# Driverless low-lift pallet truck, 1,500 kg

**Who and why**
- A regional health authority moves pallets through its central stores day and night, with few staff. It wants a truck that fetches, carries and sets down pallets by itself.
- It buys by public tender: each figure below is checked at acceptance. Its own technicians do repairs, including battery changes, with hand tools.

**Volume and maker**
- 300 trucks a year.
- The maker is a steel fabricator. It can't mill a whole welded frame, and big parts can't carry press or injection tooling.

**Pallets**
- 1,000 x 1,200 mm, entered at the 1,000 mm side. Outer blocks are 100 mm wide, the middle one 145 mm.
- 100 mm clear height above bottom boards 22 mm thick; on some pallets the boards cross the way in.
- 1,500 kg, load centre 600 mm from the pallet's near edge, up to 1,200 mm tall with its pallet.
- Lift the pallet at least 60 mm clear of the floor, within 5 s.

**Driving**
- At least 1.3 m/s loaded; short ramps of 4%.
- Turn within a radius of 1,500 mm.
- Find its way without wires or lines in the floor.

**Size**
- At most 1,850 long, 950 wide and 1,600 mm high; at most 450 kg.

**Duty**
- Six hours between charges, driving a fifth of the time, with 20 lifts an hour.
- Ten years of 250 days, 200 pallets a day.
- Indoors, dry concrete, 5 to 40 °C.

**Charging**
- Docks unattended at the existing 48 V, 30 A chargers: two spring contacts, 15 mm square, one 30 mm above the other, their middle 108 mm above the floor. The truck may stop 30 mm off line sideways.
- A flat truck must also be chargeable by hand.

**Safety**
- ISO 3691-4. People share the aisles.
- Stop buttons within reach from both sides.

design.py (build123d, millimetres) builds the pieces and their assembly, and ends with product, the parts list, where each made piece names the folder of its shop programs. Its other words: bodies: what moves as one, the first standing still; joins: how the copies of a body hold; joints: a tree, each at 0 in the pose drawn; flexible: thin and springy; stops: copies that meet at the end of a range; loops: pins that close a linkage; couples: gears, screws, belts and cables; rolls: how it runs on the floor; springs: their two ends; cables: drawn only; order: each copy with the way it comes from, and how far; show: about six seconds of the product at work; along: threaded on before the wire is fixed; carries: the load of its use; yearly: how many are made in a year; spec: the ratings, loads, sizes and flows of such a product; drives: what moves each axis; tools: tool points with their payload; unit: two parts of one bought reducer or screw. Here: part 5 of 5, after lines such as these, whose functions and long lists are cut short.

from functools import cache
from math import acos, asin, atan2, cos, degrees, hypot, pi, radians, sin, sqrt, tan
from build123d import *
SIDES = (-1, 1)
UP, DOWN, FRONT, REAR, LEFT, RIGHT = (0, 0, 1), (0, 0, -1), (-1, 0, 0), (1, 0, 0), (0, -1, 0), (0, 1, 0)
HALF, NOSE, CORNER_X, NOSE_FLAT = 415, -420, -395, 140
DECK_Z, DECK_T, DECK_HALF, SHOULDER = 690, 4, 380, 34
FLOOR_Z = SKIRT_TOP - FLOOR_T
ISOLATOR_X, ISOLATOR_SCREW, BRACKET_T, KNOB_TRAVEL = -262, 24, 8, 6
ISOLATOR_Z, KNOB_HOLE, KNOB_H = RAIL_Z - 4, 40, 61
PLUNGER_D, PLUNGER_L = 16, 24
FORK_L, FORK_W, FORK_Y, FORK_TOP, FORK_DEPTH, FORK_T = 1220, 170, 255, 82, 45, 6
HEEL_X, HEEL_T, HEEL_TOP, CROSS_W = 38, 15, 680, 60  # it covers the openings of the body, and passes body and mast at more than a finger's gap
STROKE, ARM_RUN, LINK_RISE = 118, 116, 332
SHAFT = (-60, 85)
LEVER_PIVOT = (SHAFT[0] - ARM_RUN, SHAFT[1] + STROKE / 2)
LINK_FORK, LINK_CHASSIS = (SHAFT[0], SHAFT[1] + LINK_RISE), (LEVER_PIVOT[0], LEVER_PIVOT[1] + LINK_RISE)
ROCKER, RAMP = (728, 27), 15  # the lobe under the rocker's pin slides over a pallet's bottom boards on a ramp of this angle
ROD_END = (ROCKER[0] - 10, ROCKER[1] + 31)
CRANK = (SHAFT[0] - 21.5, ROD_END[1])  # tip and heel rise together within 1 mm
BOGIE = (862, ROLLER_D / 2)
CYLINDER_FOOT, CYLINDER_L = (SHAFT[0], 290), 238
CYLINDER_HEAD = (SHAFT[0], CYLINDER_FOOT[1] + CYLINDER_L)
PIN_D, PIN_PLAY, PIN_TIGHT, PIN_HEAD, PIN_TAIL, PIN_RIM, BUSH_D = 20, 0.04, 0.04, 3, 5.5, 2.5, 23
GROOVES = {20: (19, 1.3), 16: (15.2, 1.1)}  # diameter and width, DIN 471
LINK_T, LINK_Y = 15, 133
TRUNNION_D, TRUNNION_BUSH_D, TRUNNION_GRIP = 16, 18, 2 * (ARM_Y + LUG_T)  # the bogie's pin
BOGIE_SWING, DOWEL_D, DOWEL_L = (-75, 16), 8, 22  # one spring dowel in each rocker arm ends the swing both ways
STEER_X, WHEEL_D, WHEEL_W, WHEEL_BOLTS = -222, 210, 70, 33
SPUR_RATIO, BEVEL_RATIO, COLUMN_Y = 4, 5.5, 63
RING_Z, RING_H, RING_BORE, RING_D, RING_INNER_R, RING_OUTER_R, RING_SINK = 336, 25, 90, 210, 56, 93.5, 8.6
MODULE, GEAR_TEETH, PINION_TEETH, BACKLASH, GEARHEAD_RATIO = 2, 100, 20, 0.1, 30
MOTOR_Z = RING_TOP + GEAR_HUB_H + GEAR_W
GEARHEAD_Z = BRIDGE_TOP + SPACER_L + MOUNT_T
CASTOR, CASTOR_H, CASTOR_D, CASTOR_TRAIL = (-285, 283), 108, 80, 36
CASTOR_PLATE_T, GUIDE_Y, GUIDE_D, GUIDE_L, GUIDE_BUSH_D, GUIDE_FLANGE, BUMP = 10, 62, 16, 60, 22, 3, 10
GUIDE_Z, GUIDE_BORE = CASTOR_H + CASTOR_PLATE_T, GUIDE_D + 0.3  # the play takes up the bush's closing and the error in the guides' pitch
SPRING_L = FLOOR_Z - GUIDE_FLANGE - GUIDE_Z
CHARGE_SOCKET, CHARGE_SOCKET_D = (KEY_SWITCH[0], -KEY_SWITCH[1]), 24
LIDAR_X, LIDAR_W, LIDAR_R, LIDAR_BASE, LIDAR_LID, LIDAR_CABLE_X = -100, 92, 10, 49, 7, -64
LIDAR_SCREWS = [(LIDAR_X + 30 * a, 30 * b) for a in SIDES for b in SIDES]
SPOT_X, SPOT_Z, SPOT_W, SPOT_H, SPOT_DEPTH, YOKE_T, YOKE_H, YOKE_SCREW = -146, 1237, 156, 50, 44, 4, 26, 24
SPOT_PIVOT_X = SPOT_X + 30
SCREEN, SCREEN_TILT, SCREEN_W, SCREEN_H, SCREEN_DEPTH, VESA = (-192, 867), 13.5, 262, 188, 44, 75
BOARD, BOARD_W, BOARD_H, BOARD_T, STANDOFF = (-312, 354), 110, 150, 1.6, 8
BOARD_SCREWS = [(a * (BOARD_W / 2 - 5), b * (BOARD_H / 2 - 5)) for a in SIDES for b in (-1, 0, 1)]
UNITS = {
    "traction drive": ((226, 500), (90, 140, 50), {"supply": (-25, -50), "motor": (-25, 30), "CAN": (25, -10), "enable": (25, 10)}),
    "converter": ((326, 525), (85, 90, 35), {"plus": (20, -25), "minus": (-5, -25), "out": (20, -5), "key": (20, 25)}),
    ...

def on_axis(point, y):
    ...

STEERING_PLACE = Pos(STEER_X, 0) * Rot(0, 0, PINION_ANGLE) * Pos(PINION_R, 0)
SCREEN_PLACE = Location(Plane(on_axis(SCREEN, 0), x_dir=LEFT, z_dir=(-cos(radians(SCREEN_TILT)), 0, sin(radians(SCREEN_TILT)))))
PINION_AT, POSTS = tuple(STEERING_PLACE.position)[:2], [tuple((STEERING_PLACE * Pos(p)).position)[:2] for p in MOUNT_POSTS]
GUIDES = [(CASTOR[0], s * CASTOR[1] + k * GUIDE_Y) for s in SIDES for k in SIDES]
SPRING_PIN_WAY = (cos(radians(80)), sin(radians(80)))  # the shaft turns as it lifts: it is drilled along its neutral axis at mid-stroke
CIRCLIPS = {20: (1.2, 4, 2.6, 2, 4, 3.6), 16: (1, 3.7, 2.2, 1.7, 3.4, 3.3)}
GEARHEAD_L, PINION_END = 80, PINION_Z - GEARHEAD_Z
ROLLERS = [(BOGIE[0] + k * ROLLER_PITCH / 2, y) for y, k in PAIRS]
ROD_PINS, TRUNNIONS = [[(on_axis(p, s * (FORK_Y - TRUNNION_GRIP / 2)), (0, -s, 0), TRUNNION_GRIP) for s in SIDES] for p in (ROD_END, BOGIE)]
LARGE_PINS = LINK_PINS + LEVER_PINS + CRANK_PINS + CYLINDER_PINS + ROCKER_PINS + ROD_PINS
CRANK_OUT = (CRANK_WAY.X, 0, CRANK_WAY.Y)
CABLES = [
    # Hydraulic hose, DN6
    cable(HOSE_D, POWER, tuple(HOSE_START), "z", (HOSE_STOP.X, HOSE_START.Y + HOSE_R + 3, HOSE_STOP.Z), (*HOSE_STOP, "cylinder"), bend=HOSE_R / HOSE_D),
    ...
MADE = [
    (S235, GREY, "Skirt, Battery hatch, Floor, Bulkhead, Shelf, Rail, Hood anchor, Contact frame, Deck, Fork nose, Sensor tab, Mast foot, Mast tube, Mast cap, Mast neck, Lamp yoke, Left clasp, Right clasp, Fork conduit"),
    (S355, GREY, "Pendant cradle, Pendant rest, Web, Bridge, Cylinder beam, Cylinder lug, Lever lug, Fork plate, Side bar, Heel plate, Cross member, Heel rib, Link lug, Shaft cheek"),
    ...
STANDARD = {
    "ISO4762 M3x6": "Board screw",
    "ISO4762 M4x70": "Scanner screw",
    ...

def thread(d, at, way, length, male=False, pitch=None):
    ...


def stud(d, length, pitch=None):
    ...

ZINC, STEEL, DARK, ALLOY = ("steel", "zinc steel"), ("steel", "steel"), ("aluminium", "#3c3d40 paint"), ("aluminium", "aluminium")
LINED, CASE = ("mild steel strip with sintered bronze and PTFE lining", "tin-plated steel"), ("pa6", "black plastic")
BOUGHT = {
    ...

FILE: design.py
    "lithium iron phosphate battery 48 V 40 Ah in a steel case, with protection board, thermistors, CAN and plug": {"Battery": ("steel", "#27476e paint", 24000)},
    "servo drive 48 V, 40 A rated, 120 A peak, with safe torque off": {"Traction drive": (*ALLOY, 1100)},
    "servo drive 48 V, 12 A rated, 35 A peak, with safe torque off": {"Steering drive": (*ALLOY, 400)},
    "DC/DC converter 48 V to 24 V, 300 W, with remote on/off": {"Converter": (*ALLOY, 550)},
    "contactor 48 V 150 A, 24 V coil, with precharge relay and 22 ohm resistor": {"Main contactor": (*CASE, 500)},
    "contactor 48 V 80 A, 24 V coil": {"Charge contactor": (*CASE, 380)},
    "triple fuse holder 80 V, with strip fuses of 100 A, 40 A and 20 A": {"Main fuse": (*CASE, 120)},
    "fuse holder 80 V, with 10 A blade fuse": {"Control fuse": (*CASE, 25)},
    "two-pole distribution block 48 V 160 A, with branch fuses": {"Distributor": ("pa6", "grey plastic", 300)},
    "navigation computer 24 V 25 W, with inertial sensor": {"Navigation computer": (*DARK, 900)},
    "Ethernet switch 24 V 5 W, 4 powered ports, with wireless client": {"Network switch": (*DARK, 300)},
    "safety controller 24 V 5 W, two channels, with two encoder monitors and loop-through, analogue inputs, relay outputs, 2 A safe brake output and CAN": {"Safety controller": ("pa6", "yellow plastic", 320)},
    "male-female hexagon standoff M3 x 8 + 6, 5.5 across flats, brass": {"Standoff": ("brass", "brass", 1.8, [thread(3, (0, 0, -0.75), DOWN, 5.25, True), thread(3, (0, 0, STANDOFF), DOWN, 6)])},
    "warning horn 24 V 3 W": {"Horn": (*CASE, 70)},
    "battery isolator switch 80 V 125 A, push to open, with brass inserts": {
        "Isolator": (*CASE, 420, [thread(5, (0, s * ISOLATOR_SCREW, 0), DOWN, 10) for s in SIDES]),
        "Isolator plunger": ("brass", "brass", 30, [thread(8, (0, 0, 0), DOWN, 16)]),
    },
    "mushroom knob 62 mm, M8": {"Isolator knob": ("pa6", "#e8261f plastic", 60, stud(8, 14))},
    "eye bolt DIN580 M10, 230 kg, steel C15E, zinc-plated": {"Lifting eye": ("forged steel C15E", "chrome", 93, stud(10, 17))},
    "emergency stop head 22 mm, 38 mm mushroom, twist release": {"Stop button": ("pa6", "#e8261f plastic", 28, stud(22, 14, 1.5))},
    "contact block 2 NC, 24 V 3 A, with fixing ring": {"Stop contacts": ("pa6", "grey plastic", 32, [thread(22, (0, 0, -DECK_T), DOWN, 12, pitch=1.5)])},
    "charging socket M24, 2 poles and 2 pilot contacts, 60 V 20 A, finger-safe, with cap": {"Charge socket": ("pa6", "#484b4f plastic", 30, stud(CHARGE_SOCKET_D, 34, 1.5))},
    "knurled ring nut M24 x 1.5": {"Socket ring": (*CASE, 3, [thread(CHARGE_SOCKET_D, (0, 0, 0), UP, 6, pitch=1.5)])},
    "key switch head 22 mm, metal, two positions": {"Key switch": ("brass", "chrome", 60, stud(22, 14, 1.5))},
    "push button head 22 mm, metal": {"Reset button": ("brass", "chrome", 45, stud(22, 14, 1.5))},
    "contact block 1 NO, 24 V 3 A, with fixing ring": {"Switch contacts": ("pa6", "grey plastic", 22, [thread(22, (0, 0, -DECK_T), DOWN, 12, pitch=1.5)])},
    "navigation lidar 360 degrees, 30 m, 24 V 10 W, with M12 socket": {
        "Lidar base": (*DARK, 650, [thread(5, (x - LIDAR_X, y, 0), UP, 12) for x, y in LIDAR_SCREWS]),
        "Lidar window": ("acrylic", "#2f9be6 plastic", 120),
        "Lidar cap": (*DARK, 40),
    },
    "LED floor spot lamp 24 V 10 W": {"Spot lamp": (*DARK, 480, [thread(5, (SPOT_PIVOT_X - SPOT_X, s * SPOT_W / 2, 0), (0, -s, 0), 10) for s in SIDES]), "Spot lens": ("PC", "#8f3438 plastic", 15)},
    "LED signal lamp 46 mm, 24 V 2 W, M16 stud": {"Side lamp": ("PC", "#2f9a32 plastic", 70, stud(16, 10, 1.5))},
    "angled panel socket M16, 8 poles, 24 V, for the hand control": {"Pendant socket": ("brass", "nickel", 60, stud(16, 10, 1.5))},
    "touch screen 10.1 inch, 24 V 12 W, VESA 75": {
        "Screen case": (*DARK, 1900, [thread(4, (a * VESA / 2, b * VESA / 2, -SCREEN_DEPTH), UP, 8) for a in SIDES for b in SIDES]),
        "Screen glass": ("glass", "#14345a plastic", 80),
    },
    "LED strip 24 V 2 W, 10 x 220": {"Front LED strip": ("FR4", "white plastic", 8)},
    "LED strip 24 V 1 W, 10 x 130": {"Left LED strip": ("FR4", "white plastic", 5)},
    "LED strip 24 V 1 W, 10 x 130, lead at the other end": {"Right LED strip": ("FR4", "white plastic", 5)},
    "safety laser scanner 270 degrees, 10 m, 16 switchable sets of a protective and two warning fields, 24 V 4 W": {"Scanner": ("aluminium", "#6d6e72 paint", 110), "Scanner window": ("PC", "black plastic", 40)},
}


def names(text):
    return text.split(", ")


def c(name, *numbers):
    """Copies by their numbers; a lone negative number gives all up to it."""
    return [f"{name}-{n}" for n in (range(1, 1 - numbers[0]) if numbers[0] < 0 else numbers)]


def one(text):
    return [f"{name}-1" for name in names(text)]


def joined(how, firsts, seconds):
    """Pairs the two lists evenly: each of the shorter one with its share of the longer."""
    n = max(len(firsts), len(seconds))
    return [[firsts[k * len(firsts) // n], seconds[k * len(seconds) // n], how] for k in range(n)]


def put(copies, way=UP, travel=100):
    return {"put": copies, "from": list(way), "travel": travel}


def led(copies, *path):
    return {"put": copies, "path": [list(move) for move in path]}


def group(name, first, *steps):
    return {"group": name, "steps": [{"put": first}, *steps]}


def out(name, way, travel, *numbers):
    """Copies that alternate between the two sides, each put in from its own side."""
    return [put(c(name, *numbers[k::2]), (0, s * way, 0), travel) for k, s in enumerate(SIDES)]


def hinge(name, on, at, axis, **more):
    return {"name": name, "type": "hinge", "on": on, "moves": name, "at": list(at), "axis": list(axis), **more}


def opposite(way):
    return tuple(-v for v in way)


PIN_NAMES = c("Link stud", -2) + c("Link pin", -2) + c("Clevis pin", -2) + c("Crank pin", -2) + c("Clevis pin", 3, 4) + c("Rocker pin", -2) + c("Rod pin", -2) + c("Trunnion", -2)
PINS = list(zip(PIN_NAMES, c("Circlip", -14) + c("Trunnion circlip", -2), c("Pin shim", -14) + c("Trunnion shim", -2), LARGE_PINS + TRUNNIONS))


def pinned(*numbers):
    """Pins with their circlips and shims, by their places in the list."""
    return [copy for n in numbers for copy in PINS[n - 1][:3]]


def shimmed(n):
    name, _, shim, (_, way, grip) = PINS[n - 1]
    return group(f"pin {n}", [name], put([shim], opposite(way), grip + 10))


def pin_steps(*numbers):
    return [step for n in numbers for _, clip, _, (_, way, grip) in [PINS[n - 1]] for step in (shimmed(n), put([f"@pin {n}"], way, grip + 10), put([clip], opposite(way), 8))]


HANDS = list(enumerate(("left", "right"), 1))
BODIES = {
    "chassis": ["Skirt-1"],
    "steering": one("Slewing inner ring, Gearbox case, Hub bearing cup, Tail bearing cup, Hub seal, Steering gear, Traction stator, Traction brake, Traction encoder") + c("Gear screw", -12) + c("Motor screw", -4),
    "traction": one("Gearbox output, Hub bearing cone, Tail bearing cone, Wheel centre, Wheel tyre") + c("Wheel screw", -5),
    "countershaft": one("Gearbox countershaft"),
    "traction rotor": one("Traction rotor, Gearbox input"),
    "steering pinion": one("Gearhead output, Steering pinion, Pinion key, Pinion washer, Pinion screw"),
    "steering rotor": one("Steering rotor, Gearhead input"),
    "cylinder": one("Cylinder barrel, Hose end"),
    "lift": one("Cylinder rod"),
    "isolator": one("Isolator plunger, Isolator knob"),
    "forks": [
        *one("Heel plate, Cross member, Junction box"),
        *[copy for name in names("Fork plate, Fork nose, Fork conduit, Sensor tab, Heel rib, Link lug, Junction screw") for copy in c(name, -2)],
        *[copy for name in names("Side bar, Shaft cheek, Shaft bush") for copy in c(name, -4)],
        *c("Photo sensor", -3),
        *pinned(3, 4, 10, 11, 12),
    ],
    "levers": c("Lever", -2) + one("Cross shaft") + c("Spring pin", -2) + c("Shaft washer", -2) + c("Shaft screw", -2) + c("Short bush", -4) + c("Crank screw", -2) + pinned(7, 8),
}
JOINTS = [
    hinge("steering", "chassis", (STEER_X, 0, RING_Z + RING_H / 2), UP, range=[-90, 90]),
    hinge("traction", "steering", (STEER_X, 0, WHEEL_D / 2), RIGHT),
    hinge("countershaft", "steering", (STEER_X, COLUMN_Y, 240), UP),
    hinge("traction rotor", "steering", (STEER_X, 0, MOTOR_Z), UP),
    hinge("steering pinion", "chassis", (*PINION_AT, GEARHEAD_Z), UP),
    hinge("steering rotor", "chassis", (*PINION_AT, GEARHEAD_Z + GEARHEAD_L), UP),
    hinge("cylinder", "chassis", on_axis(CYLINDER_FOOT, 0), RIGHT),
    {"name": "lift", "type": "slide", "on": "cylinder", "moves": "lift", "at": [SHAFT[0], 0, CYLINDER_FOOT[1] + 197], "axis": list(UP), "range": [0, STROKE]},
    hinge("forks", "lift", on_axis(CYLINDER_HEAD, 0), RIGHT),
    hinge("levers", "forks", on_axis(SHAFT, -FORK_Y), RIGHT),
    {"name": "isolator", "type": "slide", "on": "chassis", "moves": "isolator", "at": [ISOLATOR_X, 0, ISOLATOR_Z - PLUNGER_L / 2], "axis": list(DOWN), "range": [0, KNOB_TRAVEL], "holds_by": one("Isolator plunger, Isolator")},
]
LOOPS = [{"between": ["levers", "chassis"], "at": list(on_axis(LEVER_PIVOT, -FORK_Y)), "axis": list(RIGHT)}]
WHEELS, SPRINGS, END_STOPS = [["traction", "Wheel tyre-1"]], [], [{"joint": "lift", "at": end, "between": ["Cylinder rod-1", "Cylinder barrel-1"]} for end in (0, STROKE)]
END_STOPS += [{"joint": "isolator", "at": end, "between": one(f"Isolator plunger, {name}")} for end, name in ((0, "Isolator bracket"), (KNOB_TRAVEL, "Isolator"))]
for n, hand in HANDS:
    s, pair, four = SIDES[n - 1], (2 * n - 1, 2 * n), range(4 * n - 3, 4 * n + 1)
    y, castor = s * FORK_Y, (CASTOR[0], s * CASTOR[1])
    BODIES |= {
        f"{hand} link": c("Upper link", n) + c("Link bush", *pair),
        f"{hand} rod": [f"Rod {part}-{n}" for part in ("bar", "adjuster", "head", "nut")] + c("Left-hand nut", n) + c("Clevis", *pair) + c("Rod eye", *pair) + [copy for name in names("Rod bush, Grease nipple") for copy in c(name, *pair, 3 + 2 * n, 4 + 2 * n)],
        f"{hand} rocker": c("Rocker tube", n) + [copy for name in names("Rocker arm, Rocker bush, Trunnion bush, Stop dowel") for copy in c(name, *pair)] + c("Grease nipple", 8 + n) + pinned(12 + n),
        f"{hand} bogie": [copy for name in names("Bogie link, Roller axle") for copy in c(name, *pair)] + pinned(14 + n) + c("Axle screw", *four) + c("Roller shim", *four) + c("Roller bearing inner", *four),
        f"{hand} castor spring": c("Castor carrier", n) + c("Castor plate", n) + c("Guide screw", *pair) + c("Guide nut", *pair) + c("Castor screw", *four),
        f"{hand} castor swivel": c("Castor fork", n),
        f"{hand} castor wheel": c("Castor wheel", n),
    }
    JOINTS += [
        hinge(f"{hand} link", "chassis", on_axis(LINK_CHASSIS, s * (LINK_Y + LINK_T / 2)), RIGHT),
        hinge(f"{hand} rod", "levers", on_axis(CRANK, y), RIGHT),
        hinge(f"{hand} rocker", "forks", on_axis(ROCKER, y), RIGHT),
        hinge(f"{hand} bogie", f"{hand} rocker", on_axis(BOGIE, y), RIGHT, range=list(BOGIE_SWING), after={"lift": STROKE}),  # it swings so far only with the forks raised
        {"name": f"{hand} castor spring", "type": "slide", "on": "chassis", "moves": f"{hand} castor spring", "at": [*castor, FLOOR_Z], "axis": list(UP), "range": [0, BUMP]},
        hinge(f"{hand} castor swivel", f"{hand} castor spring", (*castor, CASTOR_H - 13), UP),
        hinge(f"{hand} castor wheel", f"{hand} castor swivel", (castor[0] - CASTOR_TRAIL, castor[1], CASTOR_D / 2), RIGHT),
    ]
    LOOPS += [
        {"between": [f"{hand} link", "forks"], "at": list(on_axis(LINK_FORK, s * (LINK_Y + LINK_T / 2))), "axis": list(RIGHT)},
        {"between": [f"{hand} rod", f"{hand} rocker"], "at": list(on_axis(ROD_END, y)), "axis": list(RIGHT)},
    ]
    WHEELS.append([f"{hand} castor wheel", f"Castor wheel-{n}"])
    END_STOPS += [
        *[{"joint": f"{hand} bogie", "at": end, "between": [f"Bogie link-{2 * n}", f"Stop dowel-{2 * n}"]} for end in BOGIE_SWING],
        {"joint": f"{hand} castor spring", "at": 0, "between": [f"Guide screw-{2 * n}", f"Guide bush-{2 * n}"]},
        {"joint": f"{hand} castor spring", "at": BUMP, "between": [f"Castor carrier-{n}", f"Guide bush-{2 * n}"]},
    ]
    for k, end in zip(pair, ("front", "rear")):
        BODIES[f"{hand} {end} roller"] = c("Load roller", k) + c("Roller bearing outer", 2 * k - 1, 2 * k)
        JOINTS.append(hinge(f"{hand} {end} roller", f"{hand} bogie", (*ROLLERS[k - 1], BOGIE[1]), RIGHT))
        WHEELS.append([f"{hand} {end} roller", f"Load roller-{k}"])
        SPRINGS.append({"copy": f"Castor spring-{k}", "from": ["chassis", [*GUIDES[k - 1], GUIDE_Z + SPRING_L]], "to": [f"{hand} castor spring", [*GUIDES[k - 1], GUIDE_Z]]})

JOINS = [
    # MAG fillet welds
    *joined("weld", one("Skirt"), one("Floor, Contact frame") + c("Bulkhead", -2) + c("Shelf", 1)),
    *joined("weld", c("Web", -2) * 4, c("Bulkhead", -2) + c("Shelf", -2) + one("Floor, Floor, Rail, Rail")),
    *joined("weld", one("Cylinder beam"), c("Web", -2)),
    *joined("weld", one("Rail"), c("Bulkhead", -2)),
    *joined("weld", one("Cylinder beam"), c("Cylinder lug", -2)),
    *joined("weld", one("Floor"), c("Lever lug", -4)),
    *joined("weld", c("Shelf", -2), c("Lever lug", -4)),
    *joined("weld", c("Shelf", -2), c("Bulkhead", -2)),
    *joined("weld", c("Shelf", 1, 2, 2, 2) + c("Bulkhead", 2), c("Hood anchor", 1, 2, 4, 5, 3)),
    *[join for name, n in (("Side bar", 4), ("Shaft cheek", 4), ("Fork nose", 2), ("Sensor tab", 2)) for join in joined("weld", c("Fork plate", -2), c(name, -n))],
    *joined("weld", one("Heel plate"), c("Fork plate", -2) + one("Cross member") + c("Side bar", 2, 3) + c("Heel rib", -2) + c("Link lug", -2) + c("Shaft cheek", -4)),
    *joined("weld", one("Cross member"), c("Heel rib", -2) + c("Shaft cheek", 2, 3)),
    *joined("weld", c("Side bar", 1, 4), c("Fork conduit", -2)),
    *joined("weld", c("Rod bar", -2), c("Clevis", -4)),
    *joined("weld", c("Rod head", -2), c("Rod eye", -4)),
    *joined("weld", c("Rocker tube", -2), c("Rocker arm", -4)),
    *joined("weld", one("Mast tube"), one("Mast foot, Mast cap")),
    *joined("press", one("Floor"), c("Guide bush", -4)),
    *joined("press", c("Web", -2), c("Link stud", -2)),
    *joined("press", c("Shaft cheek", -4), c("Shaft bush", -4)),
    *joined("press", c("Lever", -2), c("Short bush", -4)),
    *joined("press", one("Bridge"), c("Steering stop", -2)),
    *joined("press", one("Bridge"), c("Bridge dowel", -4)),
    *joined("press", c("Web", 1, 2, 1, 2), c("Bridge dowel", -4)),
    *joined("press", c("Lever", -2), c("Spring pin", -2)),
    *joined("press", one("Cross shaft"), c("Spring pin", -2)),
    *joined("press", c("Upper link", -2), c("Link bush", -4)),
    *joined("press", c("Rocker tube", -2), c("Rocker bush", -4)),
    *joined("press", c("Rocker arm", -4), c("Trunnion bush", -4)),
    *joined("press", c("Clevis", -4) + c("Rod eye", -4), c("Rod bush", -8)),
    *joined("press", c("Rocker arm", -4), c("Stop dowel", -4)),
    *joined("press", c("Load roller", -4), c("Roller bearing outer", -8)),
    *joined("press", c("Roller axle", -4), c("Roller bearing inner", -8)),
    *[[name, clip, "snap"] for name, clip, *_ in PINS],
    *joined("snap", one("Skirt"), c("Access plug", -2)),
    *joined("snap", one("Deck"), c("Deck plug", -2)),
    ["Screen case-1", "Screen glass-1", "glue"],
    *joined("glue", one("Hood"), one("Ledge, Front diffuser, Left diffuser, Right diffuser")),
    *joined("glue", one("Ledge"), c("Ledge buffer", -2)),
    *joined("glue", c("Web", -2) + c("Hood anchor", -2), c("Top buffer", -2) + c("Hood pad", -2)),
    *joined("glue", one("Front diffuser, Left diffuser, Right diffuser"), one("Front LED strip, Left LED strip, Right LED strip")),
]


def fork_steps(n, hand):
    """The rollers, rocker, rod and lever of one fork, built on the bench."""
    pair, four = (2 * n - 1, 2 * n), range(4 * n - 3, 4 * n + 1)
    rollers = [group(f"roller {k}", c("Load roller", k), put(c("Roller axle", k), LEFT, 80), *[put(copies, way, 25) for b, way in ((2 * k - 1, LEFT), (2 * k, RIGHT)) for copies in (c("Roller bearing inner", b) + c("Roller bearing outer", b), c("Roller shim", b))]) for k in pair]
    return [
        *rollers,
        group(f"{hand} bogie", c("Bogie link", pair[0]), *[put([f"@roller {k}"], RIGHT, 30) for k in pair], put(c("Bogie link", pair[1]), RIGHT, 30), *out("Axle screw", 1, 25, *four)),
        group(f"{hand} rod bar", c("Rod bar", n), *out("Clevis", 1, 30, *pair)),
        group(f"{hand} rod head", c("Rod head", n), *out("Rod eye", 1, 30, *pair)),
        group(f"{hand} adjuster", c("Rod adjuster", n), put(c("Rod nut", n), FRONT, 40), put(c("Left-hand nut", n), REAR, 40)),
        group(
            f"{hand} rod",
            [f"@{hand} rod bar"],
            put([f"@{hand} adjuster"], REAR, 30),
            put([f"@{hand} rod head"], REAR, 30),
            *[led(c("Rod bush", k), (0, -24 * s, 0), (0, 0, 40)) for k, s in zip(pair, SIDES)],
            *out("Rod bush", 1, 25, 3 + 2 * n, 4 + 2 * n),
            put(c("Grease nipple", *pair), DOWN, 15),
            put(c("Grease nipple", 3 + 2 * n, 4 + 2 * n), REAR, 15),
        ),
        group(f"{hand} rocker", c("Rocker tube", n), *out("Rocker arm", 1, 30, *pair)),
        group(f"{hand} lever", c("Lever", n), *out("Short bush", 1, 15, *pair)),
        group(
            f"{hand} linkage",
            [f"@{hand} rocker"],
            *out("Rocker bush", 1, 25, *pair),
            put(c("Grease nipple", 8 + n), REAR, 15),
            *out("Trunnion bush", -1, 15, *pair),
            *out("Stop dowel", 1, 25, *pair),
            put([f"@{hand} bogie"], DOWN, 90),
            *pin_steps(14 + n),
            put([f"@{hand} rod"], UP, 60),
            *pin_steps(12 + n),
            put([f"@{hand} lever"], UP, 80),
            *pin_steps(6 + n),
            put(c("Crank screw", n), CRANK_OUT, 15),
        ),
    ]


ORDER = [
    # The finished bridge sets the webs, and the core is welded round them; its lugs are reamed before the skirt closes it in
    group("drive frame", one("Bridge"), *out("Web", 1, 30, 1, 2), *out("Bridge dowel", 1, 30, *range(1, 5)), *out("Bridge screw", 1, 40, *range(1, 7))),
    group(
        "core",
        one("Floor"),
        put(["@drive frame"], UP, 80),
        put(one("Cylinder beam"), UP, 480),
        put(c("Cylinder lug", -2), UP, 420),
        put(c("Lever lug", -4), REAR, 70),
        *out("Shelf", 1, 260, 1, 2),
    ),
    group(
        "chassis",
        ["@core"],
        put(one("Skirt"), FRONT, 440),
        *out("Hood anchor", 1, 40, 1, 2),
        put(one("Contact frame"), DOWN, 130),
        put(c("Bulkhead", -2), REAR, 30),
        put(c("Hood anchor", 3, 4, 5), RIGHT, 40),
        put(one("Rail"), UP, 30),
    ),
    {"put": ["@chassis"]},
    put(c("Guide bush", -4), DOWN, 160),
    *[group(f"{hand} castor", c("Castor carrier", n), put([f"Castor {part}-{n}" for part in ("plate", "fork", "wheel")], DOWN, 30), put(c("Castor screw", *range(4 * n - 3, 4 * n + 1)), DOWN, 120)) for n, hand in HANDS],
    put(c("Castor spring", -4), DOWN, 140),
    *[put([f"@{hand} castor"], DOWN, 100) for _, hand in HANDS],
    put(c("Guide screw", -4), UP, 600),
    put(c("Guide nut", -4), DOWN, 30),
    put(one("Fork cable clip"), RIGHT, 30),
    put(c("Clip screw", 1), RIGHT, 30),
    put(one("Motor cable clip") + c("Lead clip", -2), LEFT, 30),
    put(c("Clip screw", 2, 3, 4), LEFT, 30),
    put(c("Steering stop", -2), DOWN, 360),
    put(one("Slewing outer ring, Slewing inner ring"), DOWN, 340),
    put(c("Ring screw", -12), DOWN, 350),
    group("wheel unit", one("Gearbox case, Gearbox input, Gearbox countershaft, Gearbox output, Hub bearing cup, Hub bearing cone, Tail bearing cup, Tail bearing cone, Hub seal"), put(one("Wheel centre, Wheel tyre"), LEFT, 100), put(c("Wheel screw", -5), LEFT, 50)),
    put(["@wheel unit"], DOWN, 360),
    led(one("Steering gear"), (0, 0, 100), (-30, 0, 0), (0, 0, 240)),
    put(c("Gear screw", -12), UP, 370),
    led(one("Gear guard"), (0, 0, 40), (-260, 0, 0)),
    put(c("Limiter", -3), UP, 40),
    put(c("Guard screw", -3), UP, 40),
    group(
        "steering gearmotor",
        one("Gearhead mount"),
        put(one("Gearhead case, Gearhead output, Gearhead input"), UP, 50),
        put(c("Gearhead screw", -4), DOWN, 40),
        put(one("Pinion key"), tuple(STEERING_PLACE.x_axis.direction), 80),
        put(one("Steering pinion"), DOWN, 30),
        put(one("Pinion washer"), DOWN, 10),
        put(one("Pinion screw"), DOWN, 20),
        put(one("Steering stator, Steering rotor, Steering encoder"), UP, 30),
        put(c("Servo screw", -4), UP, 140),
    ),
    put(c("Mount spacer", -3) + one("Home switch"), UP, 340),
    put(["@steering gearmotor"], UP, 320),
    put(c("Mount screw", -3), UP, 330),
    put(one("Traction stator, Traction rotor, Traction brake, Traction encoder"), UP, 340),
    put(c("Motor screw", -4), UP, 300),
    *[group(f"{hand} link", c("Upper link", n), put(c("Link bush", 2 * n - 1), (0, SIDES[n - 1], 0), 20), put(c("Link bush", 2 * n), (0, -SIDES[n - 1], 0), 20)) for n, hand in HANDS],
    *[led([f"@{hand} link"], (0, -20 * SIDES[n - 1], 0), (220, 0, 0)) for n, hand in HANDS],
    *pin_steps(1, 2),
    put(c("Lift switch", -2), LEFT, 30),
    group("cylinder", one("Cylinder barrel, Cylinder rod"), put(one("Hose end"), LEFT, 20)),
    put(["@cylinder"], REAR, 100),
    *pin_steps(9),
    group("power pack", one("Power pack"), put(one("Pressure sensor"), RIGHT, 20), put(one("Hose elbow"), RIGHT, 20)),
    put(["@power pack"], FRONT, 450),
    put(c("Pump screw", -2), REAR, 30),
    *[step for n, hand in HANDS for step in fork_steps(n, hand)],
    group(
        "fork frame",
        one("Heel plate"),
        put(c("Fork plate", -2), DOWN, 60),
        put(c("Side bar", -4), DOWN, 60),
        put(c("Fork conduit", -2), DOWN, 60),
        put(c("Shaft cheek", -4), FRONT, 280),
        put(c("Sensor tab", -2), DOWN, 50),
        put(c("Fork nose", -2), DOWN, 50),
        put(one("Cross member"), DOWN, 60),
        put(c("Heel rib", -2) + c("Link lug", -2), FRONT, 110),
    ),
    group("shaft", one("Cross shaft"), put(c("Shaft washer", 1), LEFT, 10), put(c("Shaft screw", 1), LEFT, 35)),
    group(
        "forks",
        ["@fork frame"],
        *out("Shaft bush", 1, 20, 1, 2, 3, 4),
        led(c("Photo sensor", 1, 2), (-20, 0, 0), (0, 0, -70)),
        put(c("Photo sensor", 3) + one("Junction box"), FRONT, 130),
        put(c("Junction screw", -2), FRONT, 120),
        *[put([f"@{hand} linkage"], DOWN, 180) for _, hand in HANDS],
        *pin_steps(11, 12),
        put(["@shaft"], LEFT, 700),
        put(c("Spring pin", -2), (SPRING_PIN_WAY[0], 0, SPRING_PIN_WAY[1]), 120),
        put(c("Shaft washer", 2), RIGHT, 40),
        put(c("Shaft screw", 2), RIGHT, 60),
    ),
    put(["@forks"], REAR, 230),
    *pin_steps(5, 6),
    *[step for n, s in zip((3, 4), SIDES) for step in (shimmed(n), led([f"@pin {n}"], (0, 52 * s, 0), (0, 0, 60), (-400, 0, 0)), led(c("Circlip", n), (0, -10 * s, 0), (0, 0, 230), (-400, 0, 0)))],
    shimmed(10),
    led(["@pin 10"], (0, 65, 0), (0, 0, 120), (-400, 0, 0)),
    led(c("Circlip", 10), (0, -10, 0), (0, 0, 120), (-400, 0, 0)),
    *out("Access plug", 1, 15, 1, 2),
    put(one("Horn"), FRONT, 430),
    put(c("Horn screw", -2), UP, 430),
    *[led(one(name), (0, 14 * s, 0), (-220, 0, 0)) for name, s in zip(("Control plate", "Power plate"), SIDES)],  # over the heads of the bridge's screws
    *out("Plate screw", 1, 280, 1, 3, 2, 4),
    put(one("Traction drive, Steering drive, Converter, Main contactor, Charge contactor, Main fuse, Control fuse, Distributor, Navigation computer, Network switch, Safety controller") + c("Standoff", -len(BOARD_SCREWS)), FRONT, 220),
    put(one("IO board"), FRONT, 220),
    put(c("Unit screw", -2 * len(UNITS)) + c("Board screw", -len(BOARD_SCREWS)), FRONT, 220),
    put(one("Scanner bar"), FRONT, 130),
    put(c("Scanner bar screw", -2), FRONT, 130),
    put(one("Scanner, Scanner window"), FRONT, 110),
    put(c("Scanner screw", -2), FRONT, 110),
    group("isolator", one("Isolator bracket"), put(one("Isolator, Isolator plunger"), DOWN, 20), put(c("Isolator screw", -2), UP, 20)),
    put(["@isolator"], UP, 100),
    put(c("Bracket screw", -2), UP, 30),
    group("contacts", one("Contact carrier"), put(c("Charging bar", -2), FRONT, 20), put(c("Bar screw", -2) + c("Bar stud", -2), FRONT, 30), put(c("Contact sleeve", -2), REAR, 25), put(c("Cable lug", -2), REAR, 20), put(c("Bar washer", -4), REAR, 20), put(c("Bar nut", -4), REAR, 20)),
    put(["@contacts"], FRONT, 40),
    put(c("Carrier screw", -4), FRONT, 30),
    group("deck", one("Deck"), put(c("Stop button", -2) + one("Key switch, Reset button, Charge socket") + c("Deck plug", -2), UP, 40), put(c("Stop contacts", -2) + c("Switch contacts", -2) + one("Socket ring"), DOWN, 40)),
    put(["@deck"], UP, 80),
    put(c("Deck screw", -2) + c("Eye washer", -2), UP, 30),
    put(c("Lifting eye", -2), UP, 30),
    put(c("Battery clamp", 1), RIGHT, 280),
    put(c("Clamp screw", 1), UP, 430),
    put(one("Battery"), RIGHT, 260),  # its lip slides under the inner clamp; it is changed the same way, with all units left in place
    put(c("Battery clamp", 2), UP, 430),
    put(c("Clamp screw", 2), UP, 430),
    put(one("Battery hatch"), RIGHT, 30),
    put(c("Hatch screw", -3), RIGHT, 30),
    group("mast", one("Mast tube"), put(one("Mast foot"), DOWN, 30), put(one("Mast cap"), UP, 30)),
    put(["@mast"], UP, 80),
    put(c("Mast screw", -4), UP, 40),
    put(one("Mast neck"), UP, 30),
    put(one("Head plate"), UP, 30),
    put(c("Neck screw", -4) + c("Levelling shim", -4), UP, 50),
    group("lidar", one("Lidar seat"), put(one("Lidar base, Lidar window, Lidar cap"), UP, 20), put(c("Lidar screw", -4), DOWN, 25)),
    put(["@lidar"], UP, 30),
    put(c("Levelling screw", -4), UP, 140),
    put(one("Lamp yoke, Blanking screw"), FRONT, 130),
    put(c("Yoke screw", -2) + one("Spot grommet, Screen grommet"), FRONT, 130),
    put(one("Spot lamp, Spot lens"), FRONT, 100),
    *out("Spot screw", 1, 20, 1, 2),
    put(one("Side lamp") + c("Blanking screw", 2), LEFT, 60),
    put(one("Pendant socket"), RIGHT, 40),
    group("screen", one("Screen case, Screen glass"), put(one("Left clasp, Right clasp"), tuple(-SCREEN_PLACE.z_axis.direction), 30), put(c("Screen screw", -4), tuple(-SCREEN_PLACE.z_axis.direction), 200)),
    put(["@screen"], FRONT, 200),
    *out("Clasp screw", 1, 20, 1, 3, 2, 4),
    put(one("Pendant cradle, Pendant rest"), LEFT, 40),
    put(c("Cradle screw", -2), LEFT, 40),
    group("hood", one("Hood"), put(one("Ledge, Front diffuser, Left diffuser, Right diffuser"), FRONT, 180), put(one("Front LED strip, Left LED strip, Right LED strip"), REAR, 320), put(c("Ledge buffer", -2), DOWN, 30)),
    put(c("Top buffer", -2), UP, 30),
    *out("Hood pad", 1, 15, 1, 2),
    put(["@hood"], FRONT, 320),
    *out("Hood limiter", 1, 15, 1, 2),
    *out("Hood screw", 1, 25, 1, 2),
    put(one("Isolator knob"), UP, 40),
]


def lifted(height):
    """The free bogies stay level on the floor while the rockers swing."""
    rise, reach = BOGIE[1] - ROCKER[1], hypot(BOGIE[0] - ROCKER[0], BOGIE[1] - ROCKER[1])
    swing = degrees(asin((rise - height) / reach) - asin(rise / reach))
    return {"lift": height, **{f"{hand} bogie": round(swing, 1) for _, hand in HANDS}}


product = {
    "name": "Autonomous pallet truck, 1500 kg",
    "yearly": 300,
    "pieces": {
        **{name: {"folder": name.lower().replace(" ", "_"), "material": material, "finish": finish} for material, finish, text in MADE for name in names(text)},
        **{name: {"bought": size} for size, text in STANDARD.items() for name in names(text)},
        **{name: {"bought": sold_as, **dict(zip(("material", "finish", "grams", "threads"), data))} for sold_as, parts in BOUGHT.items() for name, data in parts.items()},
        **{name: {"bought": f"nylon P-clip {d} mm, 10 wide, M4, black", "material": "pa6", "finish": "black plastic", "grams": grams} for name, d, grams in (("Motor cable clip", 13, 1), ("Lead clip", 6, 0.65), ("Fork cable clip", 5, 0.6))},
        **{
            name: {"bought": f"shaft circlip DIN 471 {d} x {CIRCLIPS[d][0]}, groove {GROOVES[d][0]} x {GROOVES[d][1]}", "material": "spring steel", "finish": "blackened spring steel", "grams": grams, "flexible": True}
            for name, d, grams in (("Circlip", PIN_D, 1.3), ("Trunnion circlip", TRUNNION_D, 0.7))
        },
    },
    "bodies": BODIES,
    "joins": JOINS,
    "joints": JOINTS,
    "loops": LOOPS,
    "stops": END_STOPS,
    "springs": SPRINGS,
    "couples": [
        {"follows": "countershaft", "drive": "traction", "ratio": BEVEL_RATIO, "between": ["Gearbox countershaft-1", "Gearbox output-1"], "unit": True},
        {"follows": "traction rotor", "drive": "countershaft", "ratio": -SPUR_RATIO, "between": ["Gearbox input-1", "Gearbox countershaft-1"], "unit": True},
        {"follows": "steering pinion", "drive": "steering", "ratio": -GEAR_TEETH / PINION_TEETH, "between": ["Steering pinion-1", "Steering gear-1"]},
        {"follows": "steering rotor", "drive": "steering pinion", "ratio": GEARHEAD_RATIO, "between": ["Gearhead input-1", "Gearhead output-1"], "unit": True},
    ],
    "rolls": {"along": [1, 0, 0], "wheels": WHEELS, "driven_by": "traction"},
    "drives": [
        {"joint": "traction", "by": ["Traction stator-1", "Traction rotor-1"], "rated": 98, "peak": 290, "speed": 815, "brake": True},  # 4.8 N m x 22 x 0.93; 1.5 m/s
        {"joint": "steering", "by": ["Steering stator-1", "Steering rotor-1"], "rated": 160, "peak": 200, "speed": 90},  # 1.27 N m x 150 x 0.85; the peak is the gearhead's
        {"joint": "lift", "by": ["Cylinder barrel-1", "Cylinder rod-1"], "rated": 17500, "peak": 19000, "speed": 31, "brake": True},
    ],
    "tools": [{"on": "Heel plate-1", "at": [HEEL_X + HEEL_T + 600, 0, FORK_TOP], "payload_kg": 1500}],
    "carries": [{"on": c("Fork plate", -2), "newtons": 14700}],
    "cables": CABLES,
    "order": ORDER,
    "show": [
        {"move": {"traction": 360}, "seconds": 1.5},
        *[{"move": lifted(STROKE * k / 4), "seconds": 0.4, "steady": True} for k in (1, 2, 3, 4)],
        {"light": True, "move": {"traction": 0}, "seconds": 1.5},
        {"move": {"steering": 90}, "seconds": 0.8},
        {"move": {"steering": -45}, "seconds": 0.8},
        {"move": {"steering": 0}, "seconds": 0.5},
        *[{"move": lifted(STROKE * k / 4), "seconds": 0.3, "steady": True} for k in (3, 2, 1, 0)],
    ],
    "spec": {"size": [FORK_L - NOSE, 2 * HALF, None], "grams": 388000, "volts": 48, "run_hours": 6},
}
